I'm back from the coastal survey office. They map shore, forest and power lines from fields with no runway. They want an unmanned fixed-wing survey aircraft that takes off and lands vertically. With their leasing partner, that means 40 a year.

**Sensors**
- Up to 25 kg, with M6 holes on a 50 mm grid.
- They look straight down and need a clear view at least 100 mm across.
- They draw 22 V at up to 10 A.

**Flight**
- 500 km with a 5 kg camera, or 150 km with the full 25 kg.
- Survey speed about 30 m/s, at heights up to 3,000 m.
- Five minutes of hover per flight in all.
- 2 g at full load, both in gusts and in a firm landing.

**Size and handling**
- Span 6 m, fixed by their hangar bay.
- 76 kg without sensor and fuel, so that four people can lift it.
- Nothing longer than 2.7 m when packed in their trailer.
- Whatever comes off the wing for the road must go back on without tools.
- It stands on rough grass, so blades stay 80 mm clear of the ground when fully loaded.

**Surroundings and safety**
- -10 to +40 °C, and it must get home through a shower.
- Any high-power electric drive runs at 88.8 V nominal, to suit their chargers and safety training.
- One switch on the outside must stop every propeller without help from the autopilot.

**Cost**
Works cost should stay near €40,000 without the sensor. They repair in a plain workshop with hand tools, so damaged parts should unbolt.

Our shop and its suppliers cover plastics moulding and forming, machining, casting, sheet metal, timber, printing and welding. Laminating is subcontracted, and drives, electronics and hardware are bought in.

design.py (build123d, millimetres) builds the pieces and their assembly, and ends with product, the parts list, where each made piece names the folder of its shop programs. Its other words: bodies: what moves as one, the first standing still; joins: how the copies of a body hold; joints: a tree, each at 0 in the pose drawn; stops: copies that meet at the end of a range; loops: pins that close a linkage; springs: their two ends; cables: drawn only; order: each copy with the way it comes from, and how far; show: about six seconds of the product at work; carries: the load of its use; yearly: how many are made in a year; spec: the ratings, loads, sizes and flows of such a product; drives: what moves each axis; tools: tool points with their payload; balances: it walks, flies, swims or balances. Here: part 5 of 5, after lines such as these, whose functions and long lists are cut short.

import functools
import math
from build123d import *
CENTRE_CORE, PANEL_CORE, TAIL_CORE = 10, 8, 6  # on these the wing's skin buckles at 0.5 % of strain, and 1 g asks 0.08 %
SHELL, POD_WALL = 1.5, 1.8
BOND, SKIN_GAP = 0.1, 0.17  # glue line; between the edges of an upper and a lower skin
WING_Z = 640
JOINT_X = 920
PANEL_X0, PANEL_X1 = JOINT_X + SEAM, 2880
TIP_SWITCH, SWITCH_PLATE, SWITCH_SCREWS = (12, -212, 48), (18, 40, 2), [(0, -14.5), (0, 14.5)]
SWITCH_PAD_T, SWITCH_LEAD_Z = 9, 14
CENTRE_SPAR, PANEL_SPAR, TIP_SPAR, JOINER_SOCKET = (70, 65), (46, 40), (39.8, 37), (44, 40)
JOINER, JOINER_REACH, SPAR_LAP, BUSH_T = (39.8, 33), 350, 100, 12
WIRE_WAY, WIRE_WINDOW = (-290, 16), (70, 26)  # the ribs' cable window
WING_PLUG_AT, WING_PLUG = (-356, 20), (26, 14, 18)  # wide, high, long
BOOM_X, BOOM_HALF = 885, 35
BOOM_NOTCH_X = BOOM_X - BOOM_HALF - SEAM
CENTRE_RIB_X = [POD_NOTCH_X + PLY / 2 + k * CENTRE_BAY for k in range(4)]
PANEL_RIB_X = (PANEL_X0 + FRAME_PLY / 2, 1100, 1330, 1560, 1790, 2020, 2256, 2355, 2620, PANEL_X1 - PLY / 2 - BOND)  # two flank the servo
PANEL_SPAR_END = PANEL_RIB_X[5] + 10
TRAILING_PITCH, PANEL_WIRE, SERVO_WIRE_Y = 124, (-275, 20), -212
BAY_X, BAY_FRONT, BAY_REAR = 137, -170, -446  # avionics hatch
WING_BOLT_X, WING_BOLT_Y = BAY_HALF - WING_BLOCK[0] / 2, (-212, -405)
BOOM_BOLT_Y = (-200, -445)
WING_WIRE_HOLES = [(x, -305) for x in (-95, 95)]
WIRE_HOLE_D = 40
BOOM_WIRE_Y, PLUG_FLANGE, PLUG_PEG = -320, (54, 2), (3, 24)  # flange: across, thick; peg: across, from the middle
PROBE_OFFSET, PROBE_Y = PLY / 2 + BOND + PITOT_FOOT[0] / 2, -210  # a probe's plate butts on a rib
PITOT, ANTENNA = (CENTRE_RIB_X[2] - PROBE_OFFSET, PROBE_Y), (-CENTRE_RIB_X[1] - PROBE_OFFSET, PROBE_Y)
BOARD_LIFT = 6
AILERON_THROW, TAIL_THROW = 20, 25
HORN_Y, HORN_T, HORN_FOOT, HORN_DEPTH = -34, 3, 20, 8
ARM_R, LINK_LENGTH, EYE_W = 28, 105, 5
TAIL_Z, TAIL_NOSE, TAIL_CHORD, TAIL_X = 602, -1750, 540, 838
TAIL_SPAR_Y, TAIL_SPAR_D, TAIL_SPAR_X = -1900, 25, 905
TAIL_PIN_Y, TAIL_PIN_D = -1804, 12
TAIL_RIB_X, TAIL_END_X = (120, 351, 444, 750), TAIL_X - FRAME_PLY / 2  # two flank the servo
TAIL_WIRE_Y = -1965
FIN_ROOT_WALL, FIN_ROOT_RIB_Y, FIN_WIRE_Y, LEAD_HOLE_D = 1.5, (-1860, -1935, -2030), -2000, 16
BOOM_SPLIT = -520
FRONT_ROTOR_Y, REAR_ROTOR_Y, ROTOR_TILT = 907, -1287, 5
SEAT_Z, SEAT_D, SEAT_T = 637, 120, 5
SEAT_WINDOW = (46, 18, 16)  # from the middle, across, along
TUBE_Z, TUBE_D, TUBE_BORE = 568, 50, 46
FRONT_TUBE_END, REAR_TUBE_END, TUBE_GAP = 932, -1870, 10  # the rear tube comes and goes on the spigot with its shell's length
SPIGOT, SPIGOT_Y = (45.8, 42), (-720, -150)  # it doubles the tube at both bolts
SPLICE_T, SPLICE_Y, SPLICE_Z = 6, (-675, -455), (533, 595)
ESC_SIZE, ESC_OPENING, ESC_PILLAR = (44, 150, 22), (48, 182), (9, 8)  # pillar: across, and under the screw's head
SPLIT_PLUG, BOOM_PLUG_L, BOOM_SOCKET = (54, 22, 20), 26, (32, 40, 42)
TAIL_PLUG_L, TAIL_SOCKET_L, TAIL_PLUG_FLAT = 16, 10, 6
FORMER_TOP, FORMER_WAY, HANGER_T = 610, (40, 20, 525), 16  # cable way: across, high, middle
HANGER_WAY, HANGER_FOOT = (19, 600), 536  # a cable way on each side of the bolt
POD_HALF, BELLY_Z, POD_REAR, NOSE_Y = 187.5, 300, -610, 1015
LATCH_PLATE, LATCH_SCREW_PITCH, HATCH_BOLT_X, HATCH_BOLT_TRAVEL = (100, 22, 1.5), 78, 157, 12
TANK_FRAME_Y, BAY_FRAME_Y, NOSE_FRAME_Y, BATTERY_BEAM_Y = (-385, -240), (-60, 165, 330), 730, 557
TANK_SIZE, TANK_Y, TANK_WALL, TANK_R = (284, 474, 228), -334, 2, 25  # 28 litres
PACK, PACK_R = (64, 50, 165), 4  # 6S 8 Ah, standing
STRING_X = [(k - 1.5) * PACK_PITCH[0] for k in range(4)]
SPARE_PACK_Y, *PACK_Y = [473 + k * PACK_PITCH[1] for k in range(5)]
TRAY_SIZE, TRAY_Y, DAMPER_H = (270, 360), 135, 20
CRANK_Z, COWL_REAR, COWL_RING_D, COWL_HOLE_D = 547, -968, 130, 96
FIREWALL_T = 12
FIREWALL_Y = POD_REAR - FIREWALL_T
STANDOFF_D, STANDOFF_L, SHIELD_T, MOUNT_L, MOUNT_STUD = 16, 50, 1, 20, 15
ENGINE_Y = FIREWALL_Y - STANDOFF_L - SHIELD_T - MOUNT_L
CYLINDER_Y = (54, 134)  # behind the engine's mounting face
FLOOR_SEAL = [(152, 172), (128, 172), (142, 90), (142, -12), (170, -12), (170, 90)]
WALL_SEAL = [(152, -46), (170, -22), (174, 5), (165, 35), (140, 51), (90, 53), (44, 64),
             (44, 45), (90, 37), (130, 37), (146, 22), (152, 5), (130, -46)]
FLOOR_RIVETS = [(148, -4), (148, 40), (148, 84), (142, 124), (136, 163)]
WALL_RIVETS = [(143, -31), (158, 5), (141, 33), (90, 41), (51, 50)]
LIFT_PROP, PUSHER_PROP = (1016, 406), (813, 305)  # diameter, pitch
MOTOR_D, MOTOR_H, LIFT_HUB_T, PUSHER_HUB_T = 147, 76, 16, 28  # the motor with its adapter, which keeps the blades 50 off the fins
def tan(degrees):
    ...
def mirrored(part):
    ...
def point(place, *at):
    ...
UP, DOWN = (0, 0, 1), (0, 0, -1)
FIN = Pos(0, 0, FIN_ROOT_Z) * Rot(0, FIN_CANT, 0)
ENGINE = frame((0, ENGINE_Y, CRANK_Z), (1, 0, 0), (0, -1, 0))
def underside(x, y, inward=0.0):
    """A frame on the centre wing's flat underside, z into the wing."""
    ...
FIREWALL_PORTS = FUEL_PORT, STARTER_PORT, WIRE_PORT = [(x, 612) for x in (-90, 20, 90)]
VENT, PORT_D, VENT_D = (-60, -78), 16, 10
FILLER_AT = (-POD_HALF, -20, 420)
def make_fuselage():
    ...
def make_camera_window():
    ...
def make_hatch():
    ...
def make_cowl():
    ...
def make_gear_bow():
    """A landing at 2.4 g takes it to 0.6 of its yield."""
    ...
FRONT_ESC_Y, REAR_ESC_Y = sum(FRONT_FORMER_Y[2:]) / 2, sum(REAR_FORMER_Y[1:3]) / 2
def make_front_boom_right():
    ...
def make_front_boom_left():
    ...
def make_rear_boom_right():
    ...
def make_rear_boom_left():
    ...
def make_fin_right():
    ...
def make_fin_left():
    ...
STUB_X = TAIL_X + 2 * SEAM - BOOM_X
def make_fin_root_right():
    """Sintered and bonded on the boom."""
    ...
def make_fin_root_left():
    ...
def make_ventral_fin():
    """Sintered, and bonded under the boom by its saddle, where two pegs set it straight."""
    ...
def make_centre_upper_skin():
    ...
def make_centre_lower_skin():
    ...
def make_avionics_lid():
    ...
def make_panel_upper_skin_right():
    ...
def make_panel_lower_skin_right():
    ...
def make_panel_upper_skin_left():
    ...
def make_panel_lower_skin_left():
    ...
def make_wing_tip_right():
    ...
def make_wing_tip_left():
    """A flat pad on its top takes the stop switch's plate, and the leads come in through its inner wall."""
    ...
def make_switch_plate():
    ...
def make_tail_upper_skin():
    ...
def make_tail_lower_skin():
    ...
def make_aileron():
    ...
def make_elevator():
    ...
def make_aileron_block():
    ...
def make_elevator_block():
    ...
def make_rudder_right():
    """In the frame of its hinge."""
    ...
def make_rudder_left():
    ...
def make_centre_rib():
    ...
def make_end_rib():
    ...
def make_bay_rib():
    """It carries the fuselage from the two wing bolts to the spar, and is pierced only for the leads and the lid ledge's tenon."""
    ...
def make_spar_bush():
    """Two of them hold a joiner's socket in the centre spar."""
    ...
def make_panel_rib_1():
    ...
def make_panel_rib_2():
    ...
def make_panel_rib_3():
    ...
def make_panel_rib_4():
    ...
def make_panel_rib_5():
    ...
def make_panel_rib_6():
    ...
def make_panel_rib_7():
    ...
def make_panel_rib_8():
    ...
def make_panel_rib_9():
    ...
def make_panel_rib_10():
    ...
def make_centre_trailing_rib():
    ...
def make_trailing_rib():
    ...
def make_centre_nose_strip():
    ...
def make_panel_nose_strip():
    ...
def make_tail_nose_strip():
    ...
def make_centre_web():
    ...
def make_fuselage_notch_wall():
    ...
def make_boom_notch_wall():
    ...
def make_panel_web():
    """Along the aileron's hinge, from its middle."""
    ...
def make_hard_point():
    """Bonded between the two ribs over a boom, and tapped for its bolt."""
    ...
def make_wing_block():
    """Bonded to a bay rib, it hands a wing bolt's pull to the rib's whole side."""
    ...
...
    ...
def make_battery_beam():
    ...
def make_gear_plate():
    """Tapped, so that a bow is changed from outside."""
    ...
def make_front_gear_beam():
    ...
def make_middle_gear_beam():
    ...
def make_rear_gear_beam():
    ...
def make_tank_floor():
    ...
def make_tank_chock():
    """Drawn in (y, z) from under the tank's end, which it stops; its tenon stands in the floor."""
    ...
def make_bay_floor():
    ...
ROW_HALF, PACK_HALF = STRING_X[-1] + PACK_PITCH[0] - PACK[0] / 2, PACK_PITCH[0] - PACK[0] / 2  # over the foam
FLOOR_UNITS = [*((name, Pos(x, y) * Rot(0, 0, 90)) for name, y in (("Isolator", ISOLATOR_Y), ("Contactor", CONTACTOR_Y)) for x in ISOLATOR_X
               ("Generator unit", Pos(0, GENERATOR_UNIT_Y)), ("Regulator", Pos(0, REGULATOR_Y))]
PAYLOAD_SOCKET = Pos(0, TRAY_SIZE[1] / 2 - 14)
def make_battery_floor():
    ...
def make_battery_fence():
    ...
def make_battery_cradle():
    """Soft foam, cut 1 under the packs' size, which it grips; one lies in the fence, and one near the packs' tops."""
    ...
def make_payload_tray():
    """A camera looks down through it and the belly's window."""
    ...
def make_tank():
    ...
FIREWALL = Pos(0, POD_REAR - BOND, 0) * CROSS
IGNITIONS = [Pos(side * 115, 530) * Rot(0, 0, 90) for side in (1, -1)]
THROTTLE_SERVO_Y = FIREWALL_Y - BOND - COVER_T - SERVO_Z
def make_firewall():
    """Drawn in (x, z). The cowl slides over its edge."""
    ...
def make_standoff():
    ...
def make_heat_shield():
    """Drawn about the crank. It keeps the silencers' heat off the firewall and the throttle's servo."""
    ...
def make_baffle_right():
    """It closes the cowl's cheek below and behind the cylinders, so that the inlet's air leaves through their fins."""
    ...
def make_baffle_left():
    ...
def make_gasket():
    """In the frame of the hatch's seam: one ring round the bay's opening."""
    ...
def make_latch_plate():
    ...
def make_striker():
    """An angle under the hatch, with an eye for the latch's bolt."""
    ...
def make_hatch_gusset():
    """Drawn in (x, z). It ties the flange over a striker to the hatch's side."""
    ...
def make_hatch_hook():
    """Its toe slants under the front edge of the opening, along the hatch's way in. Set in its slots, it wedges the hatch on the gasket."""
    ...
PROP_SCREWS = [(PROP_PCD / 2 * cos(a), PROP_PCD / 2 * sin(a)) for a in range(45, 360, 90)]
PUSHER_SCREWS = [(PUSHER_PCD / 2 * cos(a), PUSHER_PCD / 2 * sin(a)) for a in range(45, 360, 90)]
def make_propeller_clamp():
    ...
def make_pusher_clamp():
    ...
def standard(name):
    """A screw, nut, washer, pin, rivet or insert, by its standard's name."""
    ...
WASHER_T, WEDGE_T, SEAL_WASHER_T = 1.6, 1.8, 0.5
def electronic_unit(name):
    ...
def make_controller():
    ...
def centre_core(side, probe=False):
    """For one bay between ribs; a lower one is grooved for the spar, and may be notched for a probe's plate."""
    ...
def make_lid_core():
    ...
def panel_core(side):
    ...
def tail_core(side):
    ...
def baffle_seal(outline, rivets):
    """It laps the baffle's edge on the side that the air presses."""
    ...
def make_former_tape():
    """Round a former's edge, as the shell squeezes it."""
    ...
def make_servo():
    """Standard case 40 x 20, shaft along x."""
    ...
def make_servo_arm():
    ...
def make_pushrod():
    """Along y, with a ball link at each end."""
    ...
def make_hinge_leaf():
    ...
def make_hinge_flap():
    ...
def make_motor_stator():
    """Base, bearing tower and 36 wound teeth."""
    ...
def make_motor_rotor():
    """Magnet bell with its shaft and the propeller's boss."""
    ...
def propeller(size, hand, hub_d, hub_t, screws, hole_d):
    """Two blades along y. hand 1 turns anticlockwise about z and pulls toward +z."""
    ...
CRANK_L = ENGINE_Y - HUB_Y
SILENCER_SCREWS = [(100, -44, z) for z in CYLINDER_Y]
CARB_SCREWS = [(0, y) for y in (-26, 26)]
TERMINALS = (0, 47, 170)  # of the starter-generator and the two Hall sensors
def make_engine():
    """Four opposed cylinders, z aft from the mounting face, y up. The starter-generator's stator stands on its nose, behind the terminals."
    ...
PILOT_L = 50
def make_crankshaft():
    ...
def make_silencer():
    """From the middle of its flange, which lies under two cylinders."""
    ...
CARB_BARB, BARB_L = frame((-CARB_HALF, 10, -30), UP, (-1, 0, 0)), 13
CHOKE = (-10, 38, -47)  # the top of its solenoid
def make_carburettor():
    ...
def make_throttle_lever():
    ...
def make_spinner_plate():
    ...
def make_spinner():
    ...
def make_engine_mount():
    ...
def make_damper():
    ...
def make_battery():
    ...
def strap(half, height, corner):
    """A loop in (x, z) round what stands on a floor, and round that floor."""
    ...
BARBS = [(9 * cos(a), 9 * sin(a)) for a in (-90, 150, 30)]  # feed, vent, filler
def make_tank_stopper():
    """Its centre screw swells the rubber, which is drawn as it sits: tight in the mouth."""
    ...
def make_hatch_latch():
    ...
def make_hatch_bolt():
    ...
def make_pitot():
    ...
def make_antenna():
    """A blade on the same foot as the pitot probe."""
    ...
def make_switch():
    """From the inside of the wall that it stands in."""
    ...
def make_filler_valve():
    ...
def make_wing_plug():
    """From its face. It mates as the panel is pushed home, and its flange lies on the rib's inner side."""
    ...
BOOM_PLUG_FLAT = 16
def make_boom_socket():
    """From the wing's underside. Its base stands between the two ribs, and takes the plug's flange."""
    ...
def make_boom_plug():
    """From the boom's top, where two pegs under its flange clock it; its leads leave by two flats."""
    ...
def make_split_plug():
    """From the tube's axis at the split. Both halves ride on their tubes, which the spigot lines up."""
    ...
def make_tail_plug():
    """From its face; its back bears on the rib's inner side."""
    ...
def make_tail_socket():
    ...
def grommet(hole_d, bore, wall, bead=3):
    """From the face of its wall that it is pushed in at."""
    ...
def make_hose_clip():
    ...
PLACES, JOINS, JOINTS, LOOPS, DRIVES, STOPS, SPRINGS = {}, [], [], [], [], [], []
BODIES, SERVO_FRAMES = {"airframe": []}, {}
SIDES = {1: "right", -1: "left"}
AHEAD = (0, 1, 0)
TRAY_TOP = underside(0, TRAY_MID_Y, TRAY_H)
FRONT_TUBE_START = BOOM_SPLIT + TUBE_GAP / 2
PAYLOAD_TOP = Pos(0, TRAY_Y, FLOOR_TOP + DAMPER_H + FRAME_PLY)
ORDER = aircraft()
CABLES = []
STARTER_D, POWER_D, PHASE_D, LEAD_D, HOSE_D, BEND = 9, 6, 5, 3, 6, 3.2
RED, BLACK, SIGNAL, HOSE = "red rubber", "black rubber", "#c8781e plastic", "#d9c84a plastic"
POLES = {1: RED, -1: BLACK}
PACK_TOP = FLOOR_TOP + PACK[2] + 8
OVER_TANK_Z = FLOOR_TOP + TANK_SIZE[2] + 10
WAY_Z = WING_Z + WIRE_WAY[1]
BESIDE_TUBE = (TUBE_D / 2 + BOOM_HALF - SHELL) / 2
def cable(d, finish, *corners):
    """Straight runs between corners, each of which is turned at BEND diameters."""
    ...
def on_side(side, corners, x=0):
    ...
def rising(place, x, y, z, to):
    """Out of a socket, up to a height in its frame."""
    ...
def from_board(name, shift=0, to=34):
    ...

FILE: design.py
def from_unit(name, place, x, y=0, to=18):
    top = UNITS[name][2] + 4
    return rising(place, x, y, top, top + to)


def between_units(d, finish, one, other, to):
    """Up from a socket on the battery floor and down into another; each is (unit, x, y)."""
    up, down = [rising(*floor_socket(*end), to) for end in (one, other)]
    cable(d, finish, *up, *down[::-1])


def floor_socket(unit, x, y=0):
    name, place = unit
    return Pos(0, 0, FLOOR_TOP) * place, x, y, UNITS[name][2] + 4


def along_wall(side, unit, x, z, to_x):
    """From a socket on the battery floor, past the payload, and up over the tank."""
    return [*rising(*floor_socket(unit, x), z - FLOOR_TOP),
            *on_side(side, [(160, BAY_FRAME_Y[2] - 40, z), (160, 40, z), (to_x, -50, OVER_TANK_Z)])]


ISOLATORS, CONTACTORS, (GENERATOR_UNIT, REGULATOR) = FLOOR_UNITS[:4], FLOOR_UNITS[4:8], FLOOR_UNITS[8:]


def into_servo(name, run=14):
    return [point(SERVO_FRAMES[name], -38, 30 + y, 0) for y in (run, 0)]


def round_tube(way, y, length):
    """From over a boom's tube to under it."""
    return [(way * BESIDE_TUBE, y, TUBE_Z + 22), (way * BESIDE_TUBE, y + length, TUBE_Z - 22)]


def at_socket(side, y, z):
    """The last of the way through the centre wing."""
    return on_side(side, [(CENTRE_RIB_X[-1] - 40, y, z), (BOOM_X - BOOM_SOCKET[0] / 2, y, z)])


# Leads in a boom: across its plug, and (x, z) through a hanger; power outboard of the bolt, signals inboard
LANES = {1: (8.5, HANGER_WAY[0] + 3, HANGER_WAY[1] + 1.5), -1: (2, HANGER_WAY[0] - 3, HANGER_WAY[1] - 1.5),
         **{name: (3.5 * k - 9.5, 3.5 * (k - 1) - HANGER_WAY[0], HANGER_WAY[1]) for k, name in enumerate(("controller", "elevator", "rudder"))}}
PAST_SPLIT = BOOM_SPLIT - SPLIT_PLUG[1]


def from_boom_plug(lane, way, to):
    """In the boom's frame: ahead (way 1) or aft through a hanger."""
    across_plug, x, z = LANES[lane]
    return [*(point(underside(0, BOOM_WIRE_Y), across_plug, way * (BOOM_PLUG_FLAT + run), -18) for run in (0, 14)), (x, BOOM_WIRE_Y + way * 80, z),
            (x, to, z)]


def boom_lead(side, d, finish, lane, end, *onward):
    """From the boom's plug; a lead to the rear parts at the split."""
    if end == "front":
        return cable(d, finish, *on_side(side, [*from_boom_plug(lane, 1, onward[0][1] - 40), *onward], BOOM_X))
    _, x, z = LANES[lane]
    cable(d, finish, *on_side(side, from_boom_plug(lane, -1, BOOM_SPLIT + SPLIT_PLUG[1]), BOOM_X))
    cable(d, finish, *on_side(side, [(x, PAST_SPLIT, z), (x, onward[0][1] + 30, z), *onward], BOOM_X))


def to_controller(end, beside, y, run, x, z):
    """Down one side of the tube from y, and through the formers."""
    way, middle = (1, FRONT_ESC_Y) if end == "front" else (-1, REAR_ESC_Y)
    return [*round_tube(beside, y, way * run), (x, y + way * 2.6 * run, z), (x, middle - way * ESC_SIZE[1] / 2, z)]


def lift_cables(side, end, column):
    x, lane = STRING_X[column], 0 if end == "rear" else 2
    for near, far in zip(PACK_Y, PACK_Y[1:]):
        cable(POWER_D, RED, *[(x + pole * 5, y + 17, PACK_TOP + z) for pole, y, z in ((1, near, 0), (1, near, 22), (-1, far, 22), (-1, far, 0))])
    for pole, finish in POLES.items():
        y, high = (PACK_Y[-1], 40) if pole > 0 else (PACK_Y[0], 24)
        cable(POWER_D, finish, (x + pole * 5, y + 17, PACK_TOP), (x + pole * 5, y + 17, PACK_TOP + high),
              *rising(*floor_socket(ISOLATORS[column], 10, -3 * pole), PACK_TOP + high - FLOOR_TOP)[::-1])
        between_units(POWER_D, finish, (ISOLATORS[column], -10, -3 * pole), (CONTACTORS[column], 10, -3 * pole), 60)
        k = lane + (pole > 0) - 1.5
        hole_x, hole_y, wall_z = WING_WIRE_HOLES[1][0] - 6.5 * k, WING_WIRE_HOLES[1][1] + 6.5 * k, 490 + 7 * k
        forward = [*rising(*floor_socket(CONTACTORS[column], -10, -3 * pole), wall_z - FLOOR_TOP),
                   *on_side(side, [(160, BAY_FRAME_Y[2] - 40, wall_z), (160, 60, wall_z), (hole_x, -50, OVER_TANK_Z),
                                   (hole_x, hole_y, OVER_TANK_Z), (hole_x, hole_y, WAY_Z - 4)])]
        cable(POWER_D, finish, *forward, *on_side(side, [(CENTRE_RIB_X[2] + 20, hole_y, WAY_Z - 4)]),
              *at_socket(side, WIRE_WAY[0] - 22 + 3.5 * pole, WAY_Z - 7 + 3.5 * lane))
        lag = 8 - 8 * pole
        boom_lead(side, POWER_D, finish, pole, end,
                  *to_controller(end, 1, 40 + lag if end == "front" else PAST_SPLIT - 48 - lag, 36, -7 * pole, FORMER_WAY[2]))
    way, middle, rotor_y = (1, FRONT_ESC_Y, FRONT_ROTOR_Y) if end == "front" else (-1, REAR_ESC_Y, REAR_ROTOR_Y)
    for k in (-1, 0, 1):
        x, y, beside = k * (PHASE_D + 0.2), rotor_y - SEAT_WINDOW[0] + 5 - 9 * (k == 0), (k or 1) * BESIDE_TUBE
        run = [(x, middle + way * ESC_SIZE[1] / 2, FORMER_WAY[2]), (x, y - way * 26, FORMER_WAY[2]), (beside, y - way * 10, TUBE_Z - 22),
               (beside, y, TUBE_Z + 24), (x, y, 614), (x, y, SEAT_Z - x * tan(ROTOR_TILT))]
        cable(PHASE_D, BLACK, *on_side(side, run, BOOM_X))
    y, z = WIRE_WAY[0] - (26 if end == "rear" else 22.5), WAY_Z + 6
    cable(LEAD_D, SIGNAL, *from_board(f"{end} {SIDES[side]}", to=26), *on_side(side, [(BAY_X - 14, y, z)]), *at_socket(side, y, z))
    boom_lead(side, LEAD_D, SIGNAL, "controller", end, *to_controller(end, -1, 70 if end == "front" else SPLICE_Y[0] - 11, 14, 0, FORMER_WAY[2] + 6))


def stop_leads():
    """To the switch on the left wing tip. The stop circuit runs out and back in one lead, as it passes a compass."""
    (x, y, z), (wire_y, wire_z) = TIP_SWITCH, PANEL_WIRE
    ends = [on_side(-1, [(PANEL_RIB_X[2] - 60, wire_y + k, WING_Z + wire_z + 5), (PANEL_RIB_X[8] + 30, wire_y + k, WING_Z + wire_z + 5),
                         (PANEL_RIB_X[9] - 30, y + k, WING_Z + SWITCH_LEAD_Z), (PANEL_X1 + x, y + k, WING_Z + SWITCH_LEAD_Z),
                         (PANEL_X1 + x, y + k, WING_Z + z - 15)]) for k in (-2, 2)]
    return [(-3, from_board("switch", to=28), ends[0]),
            (3, [*along_wall(-1, GENERATOR_UNIT, -19, 456, 114), *down_from_wing(-1, 12, 8)[::-1]], ends[1])]


def servo_leads(side):
    word, z = SIDES[side], WAY_Z + 6
    plug_y, plug_z = WING_PLUG_AT[0], WING_Z + WING_PLUG_AT[1]
    wire_y, wire_z = PANEL_WIRE[0], WING_Z + PANEL_WIRE[1]
    receiver_at = PLACES["Satellite receiver"][list(SIDES).index(side)]
    for k, start, end in ((-1, from_board(f"{word} aileron"),
                           [*on_side(side, [(PANEL_RIB_X[5] + 30, wire_y - 2, wire_z - 2), (PANEL_RIB_X[6] - 30, SERVO_WIRE_Y, wire_z - 4)]),
                            *into_servo(f"{word} aileron", 44)]),
                          (1, from_unit("Autopilot", TRAY_TOP, side * 20, 3, 12),
                           [*on_side(side, [(PANEL_RIB_X[2] + 20, wire_y + 2, wire_z)]),
                            *from_unit("Satellite receiver", receiver_at, 0, to=14)[::-1]]),
                          *(stop_leads() if side < 0 else [])):
        y = WIRE_WAY[0] - 4 + 2 * k
        cable(LEAD_D, SIGNAL, *start, *on_side(side, [(BAY_X - 14, y, z), (CENTRE_RIB_X[2] + 30, y, z), (CENTRE_RIB_X[3] - 40, plug_y + 2 * k, plug_z),
                                                      (JOINT_X - WING_PLUG[2], plug_y + 2 * k, plug_z)]))
        cable(LEAD_D, SIGNAL, *on_side(side, [(x, plug_y + 2 * k, plug_z) for x in (PANEL_X0 + WING_PLUG[2], PANEL_X0 + 50)]),
              *on_side(side, [(PANEL_RIB_X[1] - 30, wire_y + 2 * k, wire_z)]), *end)
    for kind, way in (("rudder", 1), ("elevator", -1)):
        y = WIRE_WAY[0] - 17.25 - 1.75 * way
        cable(LEAD_D, SIGNAL, *from_board(f"{word} {kind}"), *on_side(side, [(BAY_X - 14, y, z)]), *at_socket(side, y, z))
        boom = [(way * 2, BOOM_SPLIT - 110, FORMER_TOP + 4), (way * 2, TAIL_PIN_Y - 20, FORMER_TOP + 4), (way * 2, TAIL_SPAR_Y + 14, TAIL_Z + 15),
                (way * 2, TAIL_SPAR_Y - 14, TAIL_Z + 15)]
        if kind == "rudder":
            fin = [point(FIN, 0, FIN_WIRE_Y, height) for height in (-10, 70)]
            boom_lead(side, LEAD_D, SIGNAL, kind, "rear", *boom, *fin,
                      *(at - (BOOM_X, 0, 0) for at in on_side(side, into_servo(f"{word} rudder", 24))))
        else:
            boom_lead(side, LEAD_D, SIGNAL, kind, "rear", *boom, (0, TAIL_WIRE_Y, TAIL_Z),
                      (STUB_X + TAIL_SOCKET_L, TAIL_WIRE_Y, TAIL_Z))
            cable(LEAD_D, SIGNAL, *on_side(side, [(x, TAIL_WIRE_Y, TAIL_Z) for x in (BOOM_X + STUB_X - TAIL_PLUG_L, TAIL_RIB_X[2] - 20)]),
                  *into_servo(f"{word} elevator", 26))


def down_from_wing(side, x, y, z=OVER_TANK_Z):
    """From the avionics bay through one of its two holes."""
    return on_side(side, [(WING_WIRE_HOLES[1][0] + x, WING_WIRE_HOLES[1][1] + y, height) for height in (WAY_Z + 14, z)])

def supply_leads():
    spare_y = SPARE_PACK_Y + 17
    for pole, finish in POLES.items():
        cable(PHASE_D, finish, (pole * 5, spare_y, PACK_TOP), (pole * 5, spare_y, PACK_TOP + 18),
              *rising(*floor_socket(GENERATOR_UNIT, pole * 5, 2), PACK_TOP + 18 - FLOOR_TOP)[::-1])
        cable(PHASE_D, finish, *along_wall(-1, REGULATOR, 3 * pole, 466 + 3 * pole, 72 + 3 * pole),
              *down_from_wing(-1, -8 + 2 * pole, -8 - 2 * pole)[::-1], *from_board("supply", -3.6 * pole, 30)[::-1])
    between_units(POWER_D, RED, (GENERATOR_UNIT, -12, -2), (REGULATOR, -12), 58)
    cable(LEAD_D, RED, *along_wall(1, GENERATOR_UNIT, 12, 470, 112), *down_from_wing(1, 8, 11)[::-1],
          *from_unit("Logic regulator", TRAY_TOP * AVIONICS["Logic regulator"], -6, to=28)[::-1])
    cable(LEAD_D, RED, *rising(*floor_socket(GENERATOR_UNIT, 0, -3), 80), *from_unit("Payload socket", PAYLOAD_TOP * PAYLOAD_SOCKET, 0, to=36)[::-1])
    # The stop circuit and the CAN bus share the lead from unit to unit
    for one, other in (((CONTACTORS[0], 3), (CONTACTORS[1], -3)), ((CONTACTORS[1], 3), (REGULATOR, -18)), ((REGULATOR, 18), (GENERATOR_UNIT, 8, -3)),
                       ((GENERATOR_UNIT, 12, 4), (CONTACTORS[2], 3)), ((CONTACTORS[2], -3), (CONTACTORS[3], 3))):
        between_units(LEAD_D, SIGNAL, one, other, 48)
    cable(LEAD_D, SIGNAL, *along_wall(1, CONTACTORS[3], -3, 465, 116), *down_from_wing(1, 12, 7)[::-1],
          *from_unit("Autopilot", TRAY_TOP, 15, -3, 12)[::-1])


def avionics_leads():
    pilot = lambda x, y=0, to=12: from_unit("Autopilot", TRAY_TOP, x, y, to)
    radio = TRAY_TOP * AVIONICS["Telemetry radio"]
    cable(PHASE_D, SIGNAL, *pilot(0, to=18), *from_board("signals", to=46)[::-1])
    cable(LEAD_D, RED, *pilot(-8), *from_board("autopilot", to=28)[::-1])
    cable(LEAD_D, RED, *pilot(-14), *from_unit("Logic regulator", TRAY_TOP * AVIONICS["Logic regulator"], 6, to=22)[::-1])
    cable(LEAD_D, SIGNAL, *pilot(8), *from_unit("Telemetry radio", radio, -6, to=22)[::-1])
    y = WIRE_WAY[0] + 20
    for side, (x, _), finish, end in ((1, PITOT, SIGNAL, pilot(14, 3)), (-1, ANTENNA, BLACK, from_unit("Telemetry radio", radio, 6, to=16))):
        cable(LEAD_D, finish, *rising(underside(x, PROBE_Y), 0, 0, 9, 38), (x - side * 12, y, WAY_Z), (side * (BAY_X - 30), y, WAY_Z), *end[::-1])


def engine_leads():
    def through_firewall(k):
        x, z = WIRE_PORT[0] + 3.5 * k, WIRE_PORT[1]
        return [*down_from_wing(1, -10 + 3.5 * k, -10 - 2 * k), (x, WING_BOLT_Y[1] - 40, OVER_TANK_Z), (x, POD_REAR + 30, z), (x, FIREWALL_Y - 18, z)]

    terminal = lambda x, y, run=0: point(ENGINE, x, TERMINALS[1] + y, TERMINALS[2] - run)
    x, z = STARTER_PORT
    cable(STARTER_D, BLACK, *along_wall(1, GENERATOR_UNIT, 18, 452, 50), (x + 10, WING_BOLT_Y[1] - 40, OVER_TANK_Z), (x, POD_REAR + 40, z),
          (x, FIREWALL_Y - 16, z), (x, ENGINE_Y + 15, z + 10), (x, ENGINE_Y - 30, z + 10), terminal(0, 1, 50), terminal(0, 1))
    cable(LEAD_D, BLACK, terminal(-10, 4), terminal(-10, 4, 100), (-10, ENGINE_Y - 20, z + 6),
          *(point(ENGINE, CHOKE[0], y, CHOKE[2]) for y in (z + 6 - CRANK_Z, CHOKE[1])))
    cable(LEAD_D, SIGNAL, *from_board("throttle", to=30), *through_firewall(0), (70, THROTTLE_SERVO_Y, CRANK_Z - 32), *into_servo("throttle", 42))
    for (side, word), place in zip(SIDES.items(), IGNITIONS):
        unit = FIREWALL * Pos(0, 0, FIREWALL_T) * place
        over = [] if side > 0 else [(0, FIREWALL_Y - 18, WIRE_PORT[1] + 12), (-70, FIREWALL_Y - 40, WIRE_PORT[1] + 8)]
        cable(LEAD_D, RED, *from_board(f"{word} ignition", to=28), *through_firewall(side), *over, *from_unit("Ignition unit", unit, 12, to=14)[::-1])
        hall = [terminal(11, -2), terminal(11, -2, 20), (70, ENGINE_Y - 110, CRANK_Z + 45), (76, ENGINE_Y + 5, CRANK_Z + 45)]
        cable(LEAD_D, BLACK, *on_side(side, hall), *from_unit("Ignition unit", unit, 6, to=22)[::-1])
        for k, along in enumerate(CYLINDER_Y):
            y = ENGINE_Y - along
            under = [(146, ENGINE_Y - 16, CRANK_Z - 26), (146, y + 50, CRANK_Z - 26)] if k else []
            cable(POWER_D, BLACK, *from_unit("Ignition unit", unit, -2 - 8 * k, to=16),
                  *on_side(side, [*under, (146, y + 30, CRANK_Z), (146, y + 9, CRANK_Z)]))


def fuel_hoses():
    feed, vent, filler = [rising(PLACES["Tank stopper"][0], *barb, 16, 38) for barb in BARBS]
    x, z = FUEL_PORT
    cable(HOSE_D, HOSE, *feed, (0, feed[1].Y, OVER_TANK_Z + 2), (-36, -140, OVER_TANK_Z + 2), (-40, WING_BOLT_Y[1] - 40, OVER_TANK_Z + 2),
          (x, POD_REAR + 30, z), (x, FIREWALL_Y - 24, z),
          *rising(PLACES["Carburettor"][0] * CARB_BARB, 0, 0, BARB_L, 66)[::-1])
    cable(HOSE_D, HOSE, *vent, (vent[1].X - 8, vent[1].Y, OVER_TANK_Z + 20), (*VENT, OVER_TANK_Z + 20), (*VENT, BELLY_Z - 6))
    x, y, z = FILLER_AT
    cable(HOSE_D, HOSE, *filler, (filler[1].X, filler[1].Y, z + 20), (-110, y, z), (x + 22, y, z))


for side, columns in ((1, (3, 2)), (-1, (0, 1))):
    for end, column in zip(("front", "rear"), columns):
        lift_cables(side, end, column)
    servo_leads(side)
supply_leads()
avionics_leads()
engine_leads()
fuel_hoses()


def copies(name, piece):
    return [place * piece for place in PLACES[name]]


FASTENERS = {
    "Unit screw": "ISO4762 M3x8", "Servo screw": "TAPPING 2.9x9.5", "Cover screw": "ISO7380 M3x6", "Board screw": "ISO7380 M3x12",
    "Cowl screw": "ISO7380 M3x8", "Link screw": "ISO4762 M3x14", "Lock nut": "ISO10511 M3", "Controller screw": "ISO4762 M3x16",
    "Insert": "INSERT M3x6", "Latch pin": "ISO2338 3x26", "Thin nut": "ISO4035 M8", "Switch nut": "ISO4035 M6x0.75",
    "Propeller screw": "ISO4762 M4x30", "Motor screw": "ISO4762 M5x12", "Seat screw": "ISO7380 M4x16", "Washer": "ISO7089 M6",
    "Front boom bolt": "ISO4762 M6x100", "Rear boom bolt": "ISO4762 M6x110", "Tail screw": "ISO7380 M5x12", "Gear bolt": "ISO7380 M6x16",
    "Damper screw": "ISO7380 M6x12", "Firewall bolt": "ISO4762 M6x25", "Carburettor screw": "ISO4762 M4x12", "Silencer screw": "ISO4762 M5x16",
    "Engine nut": "ISO10511 M6", "Pusher bolt": "ISO4762 M6x50", "Spinner screw": "ISO4762 M5x80", "Latch screw": "ISO7380 M3x8",
    "Striker screw": "ISO7380 M3x8", "Hook screw": "ISO7380 M3x16", "Wing bolt": "ISO4762 M6x45", "Splice screw": "ISO7380 M6x10",
    "Lid screw": "ISO7380 M3x10", "Seal washer": "ISO7089 M3", "Seal rivet": "RIVET 3x2.7",
}

if __name__ == "__main__":
    assembly = Compound(children=[
        *copies("Fuselage", make_fuselage()),  # Fuselage
        *copies("Hatch", make_hatch()),  # Hatch
        *copies("Cowl", make_cowl()),  # Cowl
        *copies("Front boom right", make_front_boom_right()),  # Front boom right
        *copies("Front boom left", make_front_boom_left()),  # Front boom left
        *copies("Rear boom right", make_rear_boom_right()),  # Rear boom right
        *copies("Rear boom left", make_rear_boom_left()),  # Rear boom left
        *copies("Fin right", make_fin_right()),  # Fin right
        *copies("Fin left", make_fin_left()),  # Fin left
        *copies("Centre upper skin", make_centre_upper_skin()),  # Centre upper skin
        *copies("Centre lower skin", make_centre_lower_skin()),  # Centre lower skin
        *copies("Avionics lid", make_avionics_lid()),  # Avionics lid
        *copies("Panel upper skin right", make_panel_upper_skin_right()),  # Panel upper skin right
        *copies("Panel lower skin right", make_panel_lower_skin_right()),  # Panel lower skin right
        *copies("Panel upper skin left", make_panel_upper_skin_left()),  # Panel upper skin left
        *copies("Panel lower skin left", make_panel_lower_skin_left()),  # Panel lower skin left
        *copies("Tail upper skin", make_tail_upper_skin()),  # Tail upper skin
        *copies("Tail lower skin", make_tail_lower_skin()),  # Tail lower skin
        *copies("Aileron", make_aileron()),  # Aileron
        *copies("Elevator", make_elevator()),  # Elevator
        *copies("Aileron cap", make_aileron_cap()),  # Aileron cap
        *copies("Elevator cap", make_elevator_cap()),  # Elevator cap
        *copies("Wing tip right", make_wing_tip_right()),  # Wing tip right
        *copies("Wing tip left", make_wing_tip_left()),  # Wing tip left
        *copies("Fin root right", make_fin_root_right()),  # Fin root right
        *copies("Fin root left", make_fin_root_left()),  # Fin root left
        *copies("Ventral fin", make_ventral_fin()),  # Ventral fin
        *copies("Rudder right", make_rudder_right()),  # Rudder right
        *copies("Rudder left", make_rudder_left()),  # Rudder left
        *copies("Servo cover right", make_servo_cover_right()),  # Servo cover right
        *copies("Servo cover left", make_servo_cover_left()),  # Servo cover left
        *copies("Receiver cover", make_receiver_cover()),  # Receiver cover
        *copies("Controller cover", make_controller_cover()),  # Controller cover
        *copies("Aileron block", make_aileron_block()),  # Aileron block
        *copies("Elevator block", make_elevator_block()),  # Elevator block
        *copies("Latch housing", make_latch_housing()),  # Latch housing
        *copies("Front hanger", make_front_hanger()),  # Front hanger
        *copies("Rear hanger", make_rear_hanger()),  # Rear hanger
        *copies("Tail block right", make_tail_block_right()),  # Tail block right
        *copies("Tail block left", make_tail_block_left()),  # Tail block left
        *copies("Hatch hook", make_hatch_hook()),  # Hatch hook
        *copies("Centre rib", make_centre_rib()),  # Centre rib
        *copies("End rib", make_end_rib()),  # End rib
        *copies("Bay rib", make_bay_rib()),  # Bay rib
        *copies("Panel rib 1", make_panel_rib_1()),  # Panel rib 1
        *copies("Panel rib 2", make_panel_rib_2()),  # Panel rib 2
        *copies("Panel rib 3", make_panel_rib_3()),  # Panel rib 3
        *copies("Panel rib 4", make_panel_rib_4()),  # Panel rib 4
        *copies("Panel rib 5", make_panel_rib_5()),  # Panel rib 5
        *copies("Panel rib 6", make_panel_rib_6()),  # Panel rib 6
        *copies("Panel rib 7", make_panel_rib_7()),  # Panel rib 7
        *copies("Panel rib 8", make_panel_rib_8()),  # Panel rib 8
        *copies("Panel rib 9", make_panel_rib_9()),  # Panel rib 9
        *copies("Panel rib 10", make_panel_rib_10()),  # Panel rib 10
        *copies("Trailing rib", make_trailing_rib()),  # Trailing rib
        *copies("Centre trailing rib", make_centre_trailing_rib()),  # Centre trailing rib
        *copies("Spar bush", make_spar_bush()),  # Spar bush
        *copies("Lid rib", make_lid_rib()),  # Lid rib
        *copies("Lid bar", make_lid_bar()),  # Lid bar
        *copies("Lid sill", make_lid_sill()),  # Lid sill
        *copies("Centre nose strip", make_centre_nose_strip()),  # Centre nose strip
        *copies("Panel nose strip", make_panel_nose_strip()),  # Panel nose strip
        *copies("Tail nose strip", make_tail_nose_strip()),  # Tail nose strip
        *copies("Centre web", make_centre_web()),  # Centre web
        *copies("Panel web", make_panel_web()),  # Panel web
        *copies("Fuselage notch wall", make_fuselage_notch_wall()),  # Fuselage notch wall
        *copies("Boom notch wall", make_boom_notch_wall()),  # Boom notch wall
        *copies("Avionics tray", make_avionics_tray()),  # Avionics tray
        *copies("Tail rib", make_tail_rib()),  # Tail rib
        *copies("Tail end rib", make_tail_end_rib()),  # Tail end rib
        *copies("Tail web", make_tail_web()),  # Tail web
        *copies("Former", make_former()),  # Former
        *copies("Plug bridge", make_plug_bridge()),  # Plug bridge
        *copies("Frame", make_frame()),  # Frame
        *copies("Nose frame", make_nose_frame()),  # Nose frame
        *copies("Battery beam", make_battery_beam()),  # Battery beam
        *copies("Front gear beam", make_front_gear_beam()),  # Front gear beam
        *copies("Middle gear beam", make_middle_gear_beam()),  # Middle gear beam
        *copies("Rear gear beam", make_rear_gear_beam()),  # Rear gear beam
        *copies("Hatch gusset", make_hatch_gusset()),  # Hatch gusset
        *copies("Tank floor", make_tank_floor()),  # Tank floor
        *copies("Tank chock", make_tank_chock()),  # Tank chock
        *copies("Bay floor", make_bay_floor()),  # Bay floor
        *copies("Battery floor", make_battery_floor()),  # Battery floor
        *copies("Battery fence", make_battery_fence()),  # Battery fence
        *copies("Payload tray", make_payload_tray()),  # Payload tray
        *copies("Firewall", make_firewall()),  # Firewall
        *copies("Gear bow", make_gear_bow()),  # Gear bow
        *copies("Striker", make_striker()),  # Striker
        *copies("Heat shield", make_heat_shield()),  # Heat shield
        *copies("Switch plate", make_switch_plate()),  # Switch plate
        *copies("Baffle right", make_baffle_right()),  # Baffle right
        *copies("Baffle left", make_baffle_left()),  # Baffle left
        *copies("Motor seat", make_motor_seat()),  # Motor seat
        *copies("Motor yoke", make_motor_yoke()),  # Motor yoke
        *copies("Front boom sleeve", make_front_boom_sleeve()),  # Front boom sleeve
        *copies("Rear boom sleeve", make_rear_boom_sleeve()),  # Rear boom sleeve
        *copies("Wing sleeve", make_wing_sleeve()),  # Wing sleeve
        *copies("Firewall sleeve", make_firewall_sleeve()),  # Firewall sleeve
        *copies("Wing rod", make_wing_rod()),  # Wing rod
        *copies("Tail pin", make_tail_pin()),  # Tail pin
        *copies("Splice plate", make_splice_plate()),  # Splice plate
        *copies("Front yoke", make_front_yoke()),  # Front yoke
        *copies("Rear yoke", make_rear_yoke()),  # Rear yoke
        *copies("Wing block", make_wing_block()),  # Wing block
        *copies("Hard point", make_hard_point()),  # Hard point
        *copies("Gear plate", make_gear_plate()),  # Gear plate
        *copies("Servo rail", make_servo_rail()),  # Servo rail
        *copies("Lid ledge", make_lid_ledge()),  # Lid ledge
        *copies("Pitot plate", make_pitot_plate()),  # Pitot plate
        *copies("Controller tray", make_controller_tray()),  # Controller tray
        *copies("Standoff", make_standoff()),  # Standoff
        *copies("Horn", make_horn()),  # Horn
        *copies("Propeller clamp", make_propeller_clamp()),  # Propeller clamp
        *copies("Pusher clamp", make_pusher_clamp()),  # Pusher clamp
        *copies("Latch tongue", make_latch_tongue()),  # Latch tongue
        *copies("Latch bolt", make_latch_bolt()),  # Latch bolt
        *copies("Latch plate", make_latch_plate()),  # Latch plate
        *copies("Latch spring", make_latch_spring()),  # Latch spring
        *copies("Tank", make_tank()),  # Tank
        *copies("Gasket", make_gasket()),  # Gasket
        *copies("Battery cradle", make_battery_cradle()),  # Battery cradle
        *copies("Camera window", make_camera_window()),  # Camera window
        *copies("Board", make_board()),  # Board
        *copies("Centre spar", tube(*CENTRE_SPAR, 2 * BOOM_NOTCH_X)),  # Centre spar
        *copies("Joiner socket", tube(*JOINER_SOCKET, JOINER_REACH)),  # Joiner socket
        *copies("Panel spar", tube(*PANEL_SPAR, PANEL_SPAR_END - PANEL_X0)),  # Panel spar
        *copies("Tip spar", tube(*TIP_SPAR, PANEL_X1 - PANEL_SPAR_END + SPAR_LAP)),  # Tip spar
        *copies("Joiner tube", tube(*JOINER, 2 * JOINER_REACH, lead_in=1)),  # Joiner tube
        *copies("Tail spar", tube(TAIL_SPAR_D, TAIL_SPAR_D - 3, 2 * TAIL_SPAR_X, lead_in=BAR_CHAMFER)),  # Tail spar
        *copies("Front boom tube", tube(TUBE_D, TUBE_BORE, FRONT_TUBE_END - FRONT_TUBE_START, [y - FRONT_TUBE_START for y in BOOM_BOLT_Y])),  # Front boom tube
        *copies("Rear boom tube", tube(TUBE_D, TUBE_BORE, BOOM_SPLIT - TUBE_GAP / 2 - REAR_TUBE_END, lead_in=BAR_CHAMFER)),  # Rear boom tube
        *copies("Boom spigot", tube(*SPIGOT, SPIGOT_Y[1] - SPIGOT_Y[0], [y - SPIGOT_Y[0] for y in BOOM_BOLT_Y], lead_in=1)),  # Boom spigot
        *copies("Centre upper core", centre_core(1)),  # Centre upper core
        *copies("Centre lower core", centre_core(-1)),  # Centre lower core
        *copies("Centre probe core", centre_core(-1, probe=True)),  # Centre probe core
        *copies("Lid core", make_lid_core()),  # Lid core
        *copies("Panel upper core right", panel_core(1)),  # Panel upper core right
        *copies("Panel lower core right", panel_core(-1)),  # Panel lower core right
        *copies("Panel upper core left", mirrored(panel_core(1))),  # Panel upper core left
        *copies("Panel lower core left", mirrored(panel_core(-1))),  # Panel lower core left
        *copies("Tail upper core", tail_core(1)),  # Tail upper core
        *copies("Tail lower core", tail_core(-1)),  # Tail lower core
        *copies("Former tape", make_former_tape()),  # Former tape
        *copies("Floor seal", baffle_seal(FLOOR_SEAL, FLOOR_RIVETS)),  # Floor seal
        *copies("Wall seal", baffle_seal(WALL_SEAL, WALL_RIVETS)),  # Wall seal
        *copies("Motor stator", make_motor_stator()),  # Motor stator
        *copies("Motor rotor", make_motor_rotor()),  # Motor rotor
        *copies("Controller", make_controller()),  # Controller
        *copies("Propeller CCW", propeller(LIFT_PROP, 1, 56, LIFT_HUB_T, PROP_SCREWS, 4.2)),  # Propeller CCW
        *copies("Propeller CW", propeller(LIFT_PROP, -1, 56, LIFT_HUB_T, PROP_SCREWS, 4.2)),  # Propeller CW
        *copies("Engine", make_engine()),  # Engine
        *copies("Crankshaft", make_crankshaft()),  # Crankshaft
        *copies("Carburettor", make_carburettor()),  # Carburettor
        *copies("Throttle lever", make_throttle_lever()),  # Throttle lever
        *copies("Silencer", make_silencer()),  # Silencer
        *copies("Ignition unit", electronic_unit("Ignition unit")),  # Ignition unit
        *copies("Engine mount", make_engine_mount()),  # Engine mount
        *copies("Pusher propeller", propeller(PUSHER_PROP, -1, 58, PUSHER_HUB_T, PUSHER_SCREWS, 6.2)),  # Pusher propeller
        *copies("Spinner plate", make_spinner_plate()),  # Spinner plate
        *copies("Spinner", make_spinner()),  # Spinner
        *copies("Servo", make_servo()),  # Servo
        *copies("Servo arm", make_servo_arm()),  # Servo arm
        *copies("Pushrod", make_pushrod()),  # Pushrod
        *copies("Hinge leaf", make_hinge_leaf()),  # Hinge leaf
        *copies("Hinge flap", make_hinge_flap()),  # Hinge flap
        *copies("Battery", make_battery()),  # Battery
        *copies("Isolator", electronic_unit("Isolator")),  # Isolator
        *copies("Contactor", electronic_unit("Contactor")),  # Contactor
        *copies("Generator unit", electronic_unit("Generator unit")),  # Generator unit
        *copies("Logic regulator", electronic_unit("Logic regulator")),  # Logic regulator
        *copies("Payload socket", electronic_unit("Payload socket")),  # Payload socket
        *copies("Regulator", electronic_unit("Regulator")),  # Regulator
        *copies("Autopilot", electronic_unit("Autopilot")),  # Autopilot
        *copies("Satellite receiver", electronic_unit("Satellite receiver")),  # Satellite receiver
        *copies("Telemetry radio", electronic_unit("Telemetry radio")),  # Telemetry radio
        *copies("Pitot probe", make_pitot()),  # Pitot probe
        *copies("Antenna", make_antenna()),  # Antenna
        *copies("Arming switch", make_switch()),  # Arming switch
        *copies("Filler valve", make_filler_valve()),  # Filler valve
        *copies("Wing plug", make_wing_plug()),  # Wing plug
        *copies("Boom socket", make_boom_socket()),  # Boom socket
        *copies("Boom plug", make_boom_plug()),  # Boom plug
        *copies("Split plug", make_split_plug()),  # Split plug
        *copies("Tail plug", make_tail_plug()),  # Tail plug
        *copies("Tail socket", make_tail_socket()),  # Tail socket
        *copies("Wing grommet", grommet(WIRE_HOLE_D, 36, TRAY_H)),  # Wing grommet
        *copies("Firewall grommet", grommet(PORT_D, 11, FIREWALL_T + BOND + POD_WALL, bead=1.2)),  # Firewall grommet
        *copies("Vent grommet", grommet(VENT_D, HOSE_D, POD_WALL)),  # Vent grommet
        *copies("Hose clip", make_hose_clip()),  # Hose clip
        *copies("Wedge washer M4", tube(7.6, 4.4, WEDGE_T)),  # Wedge washer M4
        *copies("Wedge washer M5", tube(9, 5.4, WEDGE_T)),  # Wedge washer M5
        *copies("Wedge washer M6", tube(10.8, 6.5, WEDGE_T)),  # Wedge washer M6
        *copies("Large washer", tube(18, 6.4, WASHER_T)),  # Large washer
        *copies("Board spacer", tube(6, 3.2, BOARD_LIFT)),  # Board spacer
        *copies("Damper", make_damper()),  # Damper
        *copies("Tank stopper", make_tank_stopper()),  # Tank stopper
        *copies("Tank strap", strap(TANK_SIZE[0] / 2, TANK_SIZE[2], TANK_R)),  # Tank strap
        *copies("Row strap", strap(ROW_HALF, PACK[2], 0)),  # Row strap
        *copies("Pack strap", strap(PACK_HALF, PACK[2], 0)),  # Pack strap
        *copies("Hatch latch", make_hatch_latch()),  # Hatch latch
        *copies("Hatch bolt", make_hatch_bolt()),  # Hatch bolt
        *copies("Unit screw", standard(FASTENERS["Unit screw"])),  # Unit screw
        *copies("Servo screw", standard(FASTENERS["Servo screw"])),  # Servo screw
        *copies("Cover screw", standard(FASTENERS["Cover screw"])),  # Cover screw

        *copies("Board screw", standard(FASTENERS["Board screw"])),  # Board screw
        *copies("Cowl screw", standard(FASTENERS["Cowl screw"])),  # Cowl screw
        *copies("Link screw", standard(FASTENERS["Link screw"])),  # Link screw
        *copies("Lock nut", standard(FASTENERS["Lock nut"])),  # Lock nut
        *copies("Controller screw", standard(FASTENERS["Controller screw"])),  # Controller screw
        *copies("Insert", standard(FASTENERS["Insert"])),  # Insert
        *copies("Latch pin", standard(FASTENERS["Latch pin"])),  # Latch pin
        *copies("Thin nut", standard(FASTENERS["Thin nut"])),  # Thin nut
        *copies("Switch nut", standard(FASTENERS["Switch nut"])),  # Switch nut
        *copies("Propeller screw", standard(FASTENERS["Propeller screw"])),  # Propeller screw
        *copies("Motor screw", standard(FASTENERS["Motor screw"])),  # Motor screw
        *copies("Seat screw", standard(FASTENERS["Seat screw"])),  # Seat screw
        *copies("Washer", standard(FASTENERS["Washer"])),  # Washer
        *copies("Front boom bolt", standard(FASTENERS["Front boom bolt"])),  # Front boom bolt
        *copies("Rear boom bolt", standard(FASTENERS["Rear boom bolt"])),  # Rear boom bolt
        *copies("Tail screw", standard(FASTENERS["Tail screw"])),  # Tail screw
        *copies("Gear bolt", standard(FASTENERS["Gear bolt"])),  # Gear bolt
        *copies("Damper screw", standard(FASTENERS["Damper screw"])),  # Damper screw
        *copies("Firewall bolt", standard(FASTENERS["Firewall bolt"])),  # Firewall bolt
        *copies("Carburettor screw", standard(FASTENERS["Carburettor screw"])),  # Carburettor screw
        *copies("Silencer screw", standard(FASTENERS["Silencer screw"])),  # Silencer screw
        *copies("Seal washer", standard(FASTENERS["Seal washer"])),  # Seal washer
        *copies("Seal rivet", standard(FASTENERS["Seal rivet"])),  # Seal rivet
        *copies("Engine nut", standard(FASTENERS["Engine nut"])),  # Engine nut
        *copies("Pusher bolt", standard(FASTENERS["Pusher bolt"])),  # Pusher bolt
        *copies("Spinner screw", standard(FASTENERS["Spinner screw"])),  # Spinner screw
        *copies("Latch screw", standard(FASTENERS["Latch screw"])),  # Latch screw
        *copies("Striker screw", standard(FASTENERS["Striker screw"])),  # Striker screw
        *copies("Hook screw", standard(FASTENERS["Hook screw"])),  # Hook screw
        *copies("Wing bolt", standard(FASTENERS["Wing bolt"])),  # Wing bolt
        *copies("Splice screw", standard(FASTENERS["Splice screw"])),  # Splice screw
        *copies("Lid screw", standard(FASTENERS["Lid screw"])),  # Lid screw
    ])

GREY = "#c6cacf paint"
LIFT_MOTOR = "brushless outrunner motor 65 rpm/V, 24S 10 kW, with two ball bearings and a propeller adapter"
PETROL_ENGINE = "four-cylinder opposed two-stroke petrol engine 222 cc 16 kW, with a 500 W starter-generator"
CARBURETTOR = "diaphragm carburettor with pump and solenoid choke, 22 mm"
HINGE = "pinned nylon control hinge 30 x 44, with perforated leaves"
SERVO = "standard servo 7.4 V 4.7 N m with metal gears, ball bearings and a 28 mm arm"


def made(material, finish, *names):
    return {name: {"folder": name.lower().replace(" ", "_"), "material": material, "finish": finish} for name in names}


def bought(name, finish, grams, **more):
    return {"bought": name, "finish": finish, "grams": grams, **more}


def carbon(size, grams):
    return bought(f"roll-wrapped carbon fibre tube {size}", "black plastic", grams, material="carbon fibre")


def core(thickness, grams):
    return bought(f"rigid PMI foam core sheet {thickness} mm, 32 kg/m3, cut to size", "white plastic", grams, material="PMI")


def thread(d, start, way, length, male=False):
    return {"male": male, "d": d, "pitch": PITCH[d], "from": list(Vector(start)), "to": list(Vector(start) + Vector(way) * length)}


def spin(turns):
    return {f"{end} {word} rotor": 360 * turns for end in ("front", "rear") for word in SIDES.values()}


def steer(aileron, elevator, rudder):
    """Shares of the full throw; the ailerons oppose each other, and the rudders go the same way."""
    return {"right aileron": aileron * AILERON_THROW, "left aileron": -aileron * AILERON_THROW, "right elevator": elevator * TAIL_THROW,
            "left elevator": elevator * TAIL_THROW,
            "right rudder": rudder * TAIL_THROW, "left rudder": -rudder * TAIL_THROW}


LEVER_THREAD = thread(3, (-HORN_T / 2, 0, -ARM_R), (1, 0, 0), HORN_T)

product = {
    "name": "Twin-boom VTOL survey aircraft, 6 m span",
    "yearly": 40,
    "pieces": {
        **made("PA6", GREY, "Fuselage", "Hatch", "Cowl", "Front boom right", "Front boom left", "Rear boom right", "Rear boom left",
               "Fin right", "Fin left"),
        **made("ASA", GREY, "Centre upper skin", "Centre lower skin", "Avionics lid", "Panel upper skin right", "Panel lower skin right",
               "Panel upper skin left", "Panel lower skin left",
               "Tail upper skin", "Tail lower skin", "Aileron", "Elevator", "Aileron cap", "Elevator cap"),
        **made("PA12", GREY, "Wing tip right", "Wing tip left", "Fin root right", "Fin root left", "Ventral fin", "Rudder right", "Rudder left",
               "Servo cover right", "Servo cover left", "Receiver cover", "Controller cover"),
        **made("PA12", "dark grey plastic", "Aileron block", "Elevator block", "Latch housing", "Front hanger", "Rear hanger", "Tail block right",
               "Tail block left",
               "Hatch hook"),
        **made("plywood", "plywood", "Centre rib", "End rib", "Bay rib", "Panel rib 1", "Panel rib 2", "Panel rib 3", "Panel rib 4",
               "Panel rib 5", "Panel rib 6", "Panel rib 7", "Panel rib 8", "Panel rib 9", "Panel rib 10", "Trailing rib",
               "Centre web", "Panel web", "Fuselage notch wall", "Boom notch wall", "Avionics tray", "Tail rib", "Tail web",
               "Former", "Frame", "Nose frame", "Front gear beam", "Middle gear beam", "Rear gear beam", "Hatch gusset",
               "Tank floor", "Bay floor", "Battery floor", "Battery fence", "Payload tray", "Firewall",
               "Centre trailing rib", "Spar bush", "Lid rib", "Lid bar", "Lid sill", "Tail end rib", "Battery beam", "Tank chock",
               "Plug bridge"),
        **made("spruce", "spruce", "Centre nose strip", "Panel nose strip", "Tail nose strip"),
        **made("aluminium 7075-T6", "black paint", "Gear bow"),
        **made("aluminium 5052-H32", "aluminium", "Striker", "Heat shield", "Baffle right", "Baffle left", "Switch plate"),
        **made("aluminium 6061-T6", "aluminium", "Motor seat", "Wing rod", "Tail pin", "Splice plate", "Front yoke", "Rear yoke", "Wing block",
               "Hard point", "Gear plate", "Servo rail", "Lid ledge", "Pitot plate", "Controller tray", "Standoff",
               "Horn", "Propeller clamp", "Pusher clamp", "Motor yoke", "Front boom sleeve", "Rear boom sleeve", "Wing sleeve", "Firewall sleeve"),
        **made("stainless steel 304", "stainless steel", "Latch tongue", "Latch bolt", "Latch plate", "Latch spring"),
        **made("HDPE", "white plastic", "Tank"),
        **made("foam", "black rubber", "Gasket", "Battery cradle"),
        **made("acrylic", "clear", "Camera window"),
        **made("FR4", "green plastic", "Board"),
        "Centre spar": carbon("70 x 65 x 1699, with 45 degree plies", 1395),
        "Joiner socket": carbon("44 x 40 x 350", 143),
        "Panel spar": carbon("46 x 40 x 1110", 695),
        "Tip spar": carbon("40 x 37 x 950, ground", 250),
        "Joiner tube": carbon("40 x 33 x 700, ground and chamfered", 420),
        "Tail spar": carbon("25 x 22 x 1810, chamfered", 310),
        "Front boom tube": carbon("50 x 46 x 1447, cross-drilled", 675),
        "Rear boom tube": carbon("50 x 46 x 1345, chamfered", 630),
        "Boom spigot": carbon("46 x 42 x 570, ground, chamfered and cross-drilled", 230),
        "Centre upper core": core(CENTRE_CORE, 32),
        "Centre lower core": core(CENTRE_CORE, 31),
        "Centre probe core": core(CENTRE_CORE, 31),
        "Lid core": core(CENTRE_CORE, 20),
        **{f"Panel {half} core {word}": core(PANEL_CORE, grams) for half, grams in (("upper", 167), ("lower", 175)) for word in SIDES.values()},
        "Tail upper core": core(TAIL_CORE, 108),
        "Tail lower core": core(TAIL_CORE, 112),
        "Former tape": bought("self-adhesive EPDM foam tape 6 x 2", "black rubber", 0.5, material="foam"),
        **{name: bought("silicone rubber baffle seal 1.5 mm, cut and punched to size", "black rubber", 9, material="silicone")
           for name in ("Floor seal", "Wall seal")},
        "Motor stator": bought(LIFT_MOTOR, "copper", 1000, threads=[thread(5, (*at, 0), UP, 10) for at in MOTOR_SCREWS]),
        "Motor rotor": bought(LIFT_MOTOR, "black paint", 740, threads=[thread(4, (*at, MOTOR_H), DOWN, 12) for at in PROP_SCREWS]),
        "Controller": bought("brushless motor controller 24S 101 V 200 A with a finned heat sink", "black paint", 410),
        "Propeller CCW": bought("carbon propeller 40 x 16 inch, anticlockwise", "black plastic", 330),
        "Propeller CW": bought("carbon propeller 40 x 16 inch, clockwise", "black plastic", 330),
        "Engine": bought(PETROL_ENGINE, "aluminium", 4600,
                         threads=[*(thread(4, (*at, 0), UP, 12) for at in CARB_SCREWS),
                                  *(thread(5, (side * x, y, z), AHEAD, 14) for side in SIDES for x, y, z in SILENCER_SCREWS)]),
        "Crankshaft": bought(PETROL_ENGINE, "steel", 1350,
                             threads=[thread(5, (0, 0, CRANK_L + PILOT_L), DOWN, 18),
                                      *(thread(6, (*at, CRANK_L), DOWN, 20) for at in PUSHER_SCREWS)]),
        "Carburettor": bought(CARBURETTOR, "aluminium", 185),
        "Throttle lever": bought(CARBURETTOR, "brass", 20, threads=[LEVER_THREAD]),
        "Silencer": bought("two-into-one silencer for a 222 cc engine", "aluminium", 290),
        "Ignition unit": bought("twin-cylinder capacitor discharge ignition 4.8 to 8.4 V 0.8 A", "aluminium", 190),
        "Engine mount": bought("anti-vibration bobbin 25 x 20 with two M6 studs", "black rubber", 28,
                               threads=[thread(6, (0, 0, MOUNT_L), UP, MOUNT_STUD, True), thread(6, (0, 0, 0), DOWN, MOUNT_STUD, True)]),
        "Pusher propeller": bought("pusher propeller 32 x 12 inch", "#e8e2d0 paint", 340),
        "Spinner plate": bought("back plate for a 120 mm spinner", "aluminium", 100),
        "Spinner": bought("aluminium spinner cone 120 mm", "aluminium", 150),
        "Servo": bought(SERVO, "black plastic", 72),
        "Servo arm": bought(SERVO, "aluminium", 8, threads=[LEVER_THREAD]),
        "Pushrod": bought("M3 turnbuckle pushrod with two ball links, 105 mm", "steel", 9),
        "Hinge leaf": bought(HINGE, "light grey plastic", 1),
        "Hinge flap": bought(HINGE, "light grey plastic", 1),
        "Battery": bought("lithium polymer pack 6S 22.2 V 8 Ah 25C with balance lead, protection and thermistor", "#27415e plastic", 1150),
        "Isolator": bought("anti-spark isolating plug with fuse, 120 V 150 A", "#d8a012 plastic", 70),
        "Contactor": bought("sealed contactor 120 V 200 A, 24 V coil, with precharge and a CAN battery sensor", "black plastic", 160),
        "Generator unit": bought("starter-generator controller 500 W with 6S charger, four fused outlets and CAN", "aluminium", 280),
        "Regulator": bought("step-down regulator 6S to 7.4 V 35 A with enable input", "aluminium", 130),
        "Logic regulator": bought("step-down regulator 6S to 5 V 3 A", "aluminium", 20),
        "Payload socket": bought("keyed payload socket, 22 V 10 A and CAN", "#d8a012 plastic", 12),
        "Autopilot": bought("autopilot with inertial sensors, barometer and two supply inlets, 5 V 1.2 W", "#d9661f plastic", 75),
        "Satellite receiver": bought("GNSS receiver with antenna and compass, 5 V 0.3 W", "black plastic", 45),
        "Telemetry radio": bought("telemetry and command radio, 5 V 1 W", "black plastic", 30),
        "Pitot probe": bought("pitot probe on a mast, with airspeed sensor, 5 V", "aluminium", 45),
        "Antenna": bought("blade antenna 900 MHz", "black plastic", 20),
        "Arming switch": bought("sealed locking two-pole toggle switch, 6 mm bush, 28 V 5 A", "steel", 8,
                                threads=[{**thread(6, (0, 0, 0), UP, 8, True), "pitch": 0.75}]),
        "Filler valve": bought("self-closing fuel filler valve for a bulkhead, FKM seals", "aluminium", 9,
                               threads=[thread(8, (0, 0, 0), DOWN, 10, True)]),
        "Wing plug": bought("keyed blind-mate connector with flange, 17 pins 5 A", "#d8a012 plastic", 8),
        "Boom socket": bought("floating blind-mate socket 40 mm, 4 poles 120 A and 10 poles 5 A", "#d8a012 plastic", 45),
        "Boom plug": bought("blind-mate plug 40 mm with a pegged flange, 4 poles 120 A and 10 poles 5 A", "#d8a012 plastic", 40),
        "Split plug": bought("floating blind-mate connector, 2 poles 120 A and 8 poles 5 A", "#d8a012 plastic", 30),
        "Tail plug": bought("keyed blind-mate plug 16 mm with flange, 3 pins 5 A", "#d8a012 plastic", 4),
        "Tail socket": bought("keyed blind-mate socket 16 mm, 3 pins 5 A", "#d8a012 plastic", 3),
        "Wing grommet": bought("rubber grommet for a 40 mm hole", "black rubber", 4, material="rubber"),
        "Firewall grommet": bought("FKM grommet for a 16 mm hole", "black rubber", 4, material="rubber FKM"),
        "Vent grommet": bought("FKM grommet for a 10 mm hole", "black rubber", 1, material="rubber FKM"),
        "Hose clip": bought("spring band clip for 6 mm hose", "steel", 1),
        "Wedge washer M4": bought("wedge-lock washer pair M4", "steel", 0.4),
        "Wedge washer M5": bought("wedge-lock washer pair M5", "steel", 0.5),
        "Wedge washer M6": bought("wedge-lock washer pair M6", "steel", 0.7),
        "Large washer": bought("large washer M6, 18 x 1.6", "zinc steel", 2.8, material="steel"),
        "Board spacer": bought("nylon spacer 6 x 3.2 x 6", "white plastic", 0.2),
        "Damper": bought("anti-vibration bobbin 20 x 20, M6 female", "black rubber", 18,
                         threads=[thread(6, (0, 0, 0), UP, 7), thread(6, (0, 0, DAMPER_H), DOWN, 7)]),
        "Tank stopper": bought("expanding FKM tank stopper 32 mm with three barbs, vent pipe, clunk and felt filter", "black rubber", 45,
                               material="rubber FKM"),
        "Tank strap": bought("webbing strap 20 x 1200 with buckle", "black fabric", 30),
        "Row strap": bought("webbing strap 20 x 1000 with buckle", "black fabric", 25),
        "Pack strap": bought("webbing strap 20 x 600 with buckle", "black fabric", 16),
        "Hatch latch": bought("sprung hatch slide latch, 6 mm bolt", "aluminium", 30,
                              threads=[thread(3, (-POD_WALL, end * LATCH_SCREW_PITCH / 2, 0), (-1, 0, 0), 7) for end in (1, -1)]),
        "Hatch bolt": bought("sprung hatch slide latch, 6 mm bolt", "steel", 14),
        **{name: {"bought": size} for name, size in FASTENERS.items()},
    },
    "bodies": BODIES,
    "joins": JOINS,
    "joints": JOINTS,
    "loops": LOOPS,
    "stops": STOPS,
    "springs": SPRINGS,
    "drives": DRIVES,
    "tools": [{"on": "Payload tray-1", "at": list(point(PAYLOAD_TOP, 0, 30, 0)), "payload_kg": 25}],
    "balances": True,
    "cables": CABLES,
    "order": ORDER,
    "show": [
        {"move": spin(4), "seconds": 1.5, "steady": True},
        {"move": {**spin(8), "pusher": 1440, "throttle": 30, **steer(0, -1, 0)}, "seconds": 1.5, "steady": True},
        {"move": {"pusher": 2880, **steer(1, 1, 1)}, "seconds": 1.2, "steady": True},
        {"move": {"pusher": 4320, **steer(-1, 0, -1)}, "seconds": 1.2, "steady": True},
        {"move": {**spin(11), "pusher": 5040, "throttle": 0, **steer(0, 0, 0)}, "seconds": 1.2, "steady": True},
    ],
    "carries": [{"on": ["Payload tray-1"], "newtons": 245}],
    # 25 kg of payload fly with 7 litres, at 117 kg: hover then asks 14.9 N m of a lift motor, between its rated 14.7 and its peak 23.5
    "spec": {"size": [6000, None, None], "grams": 76000, "volts": 88.8},
}
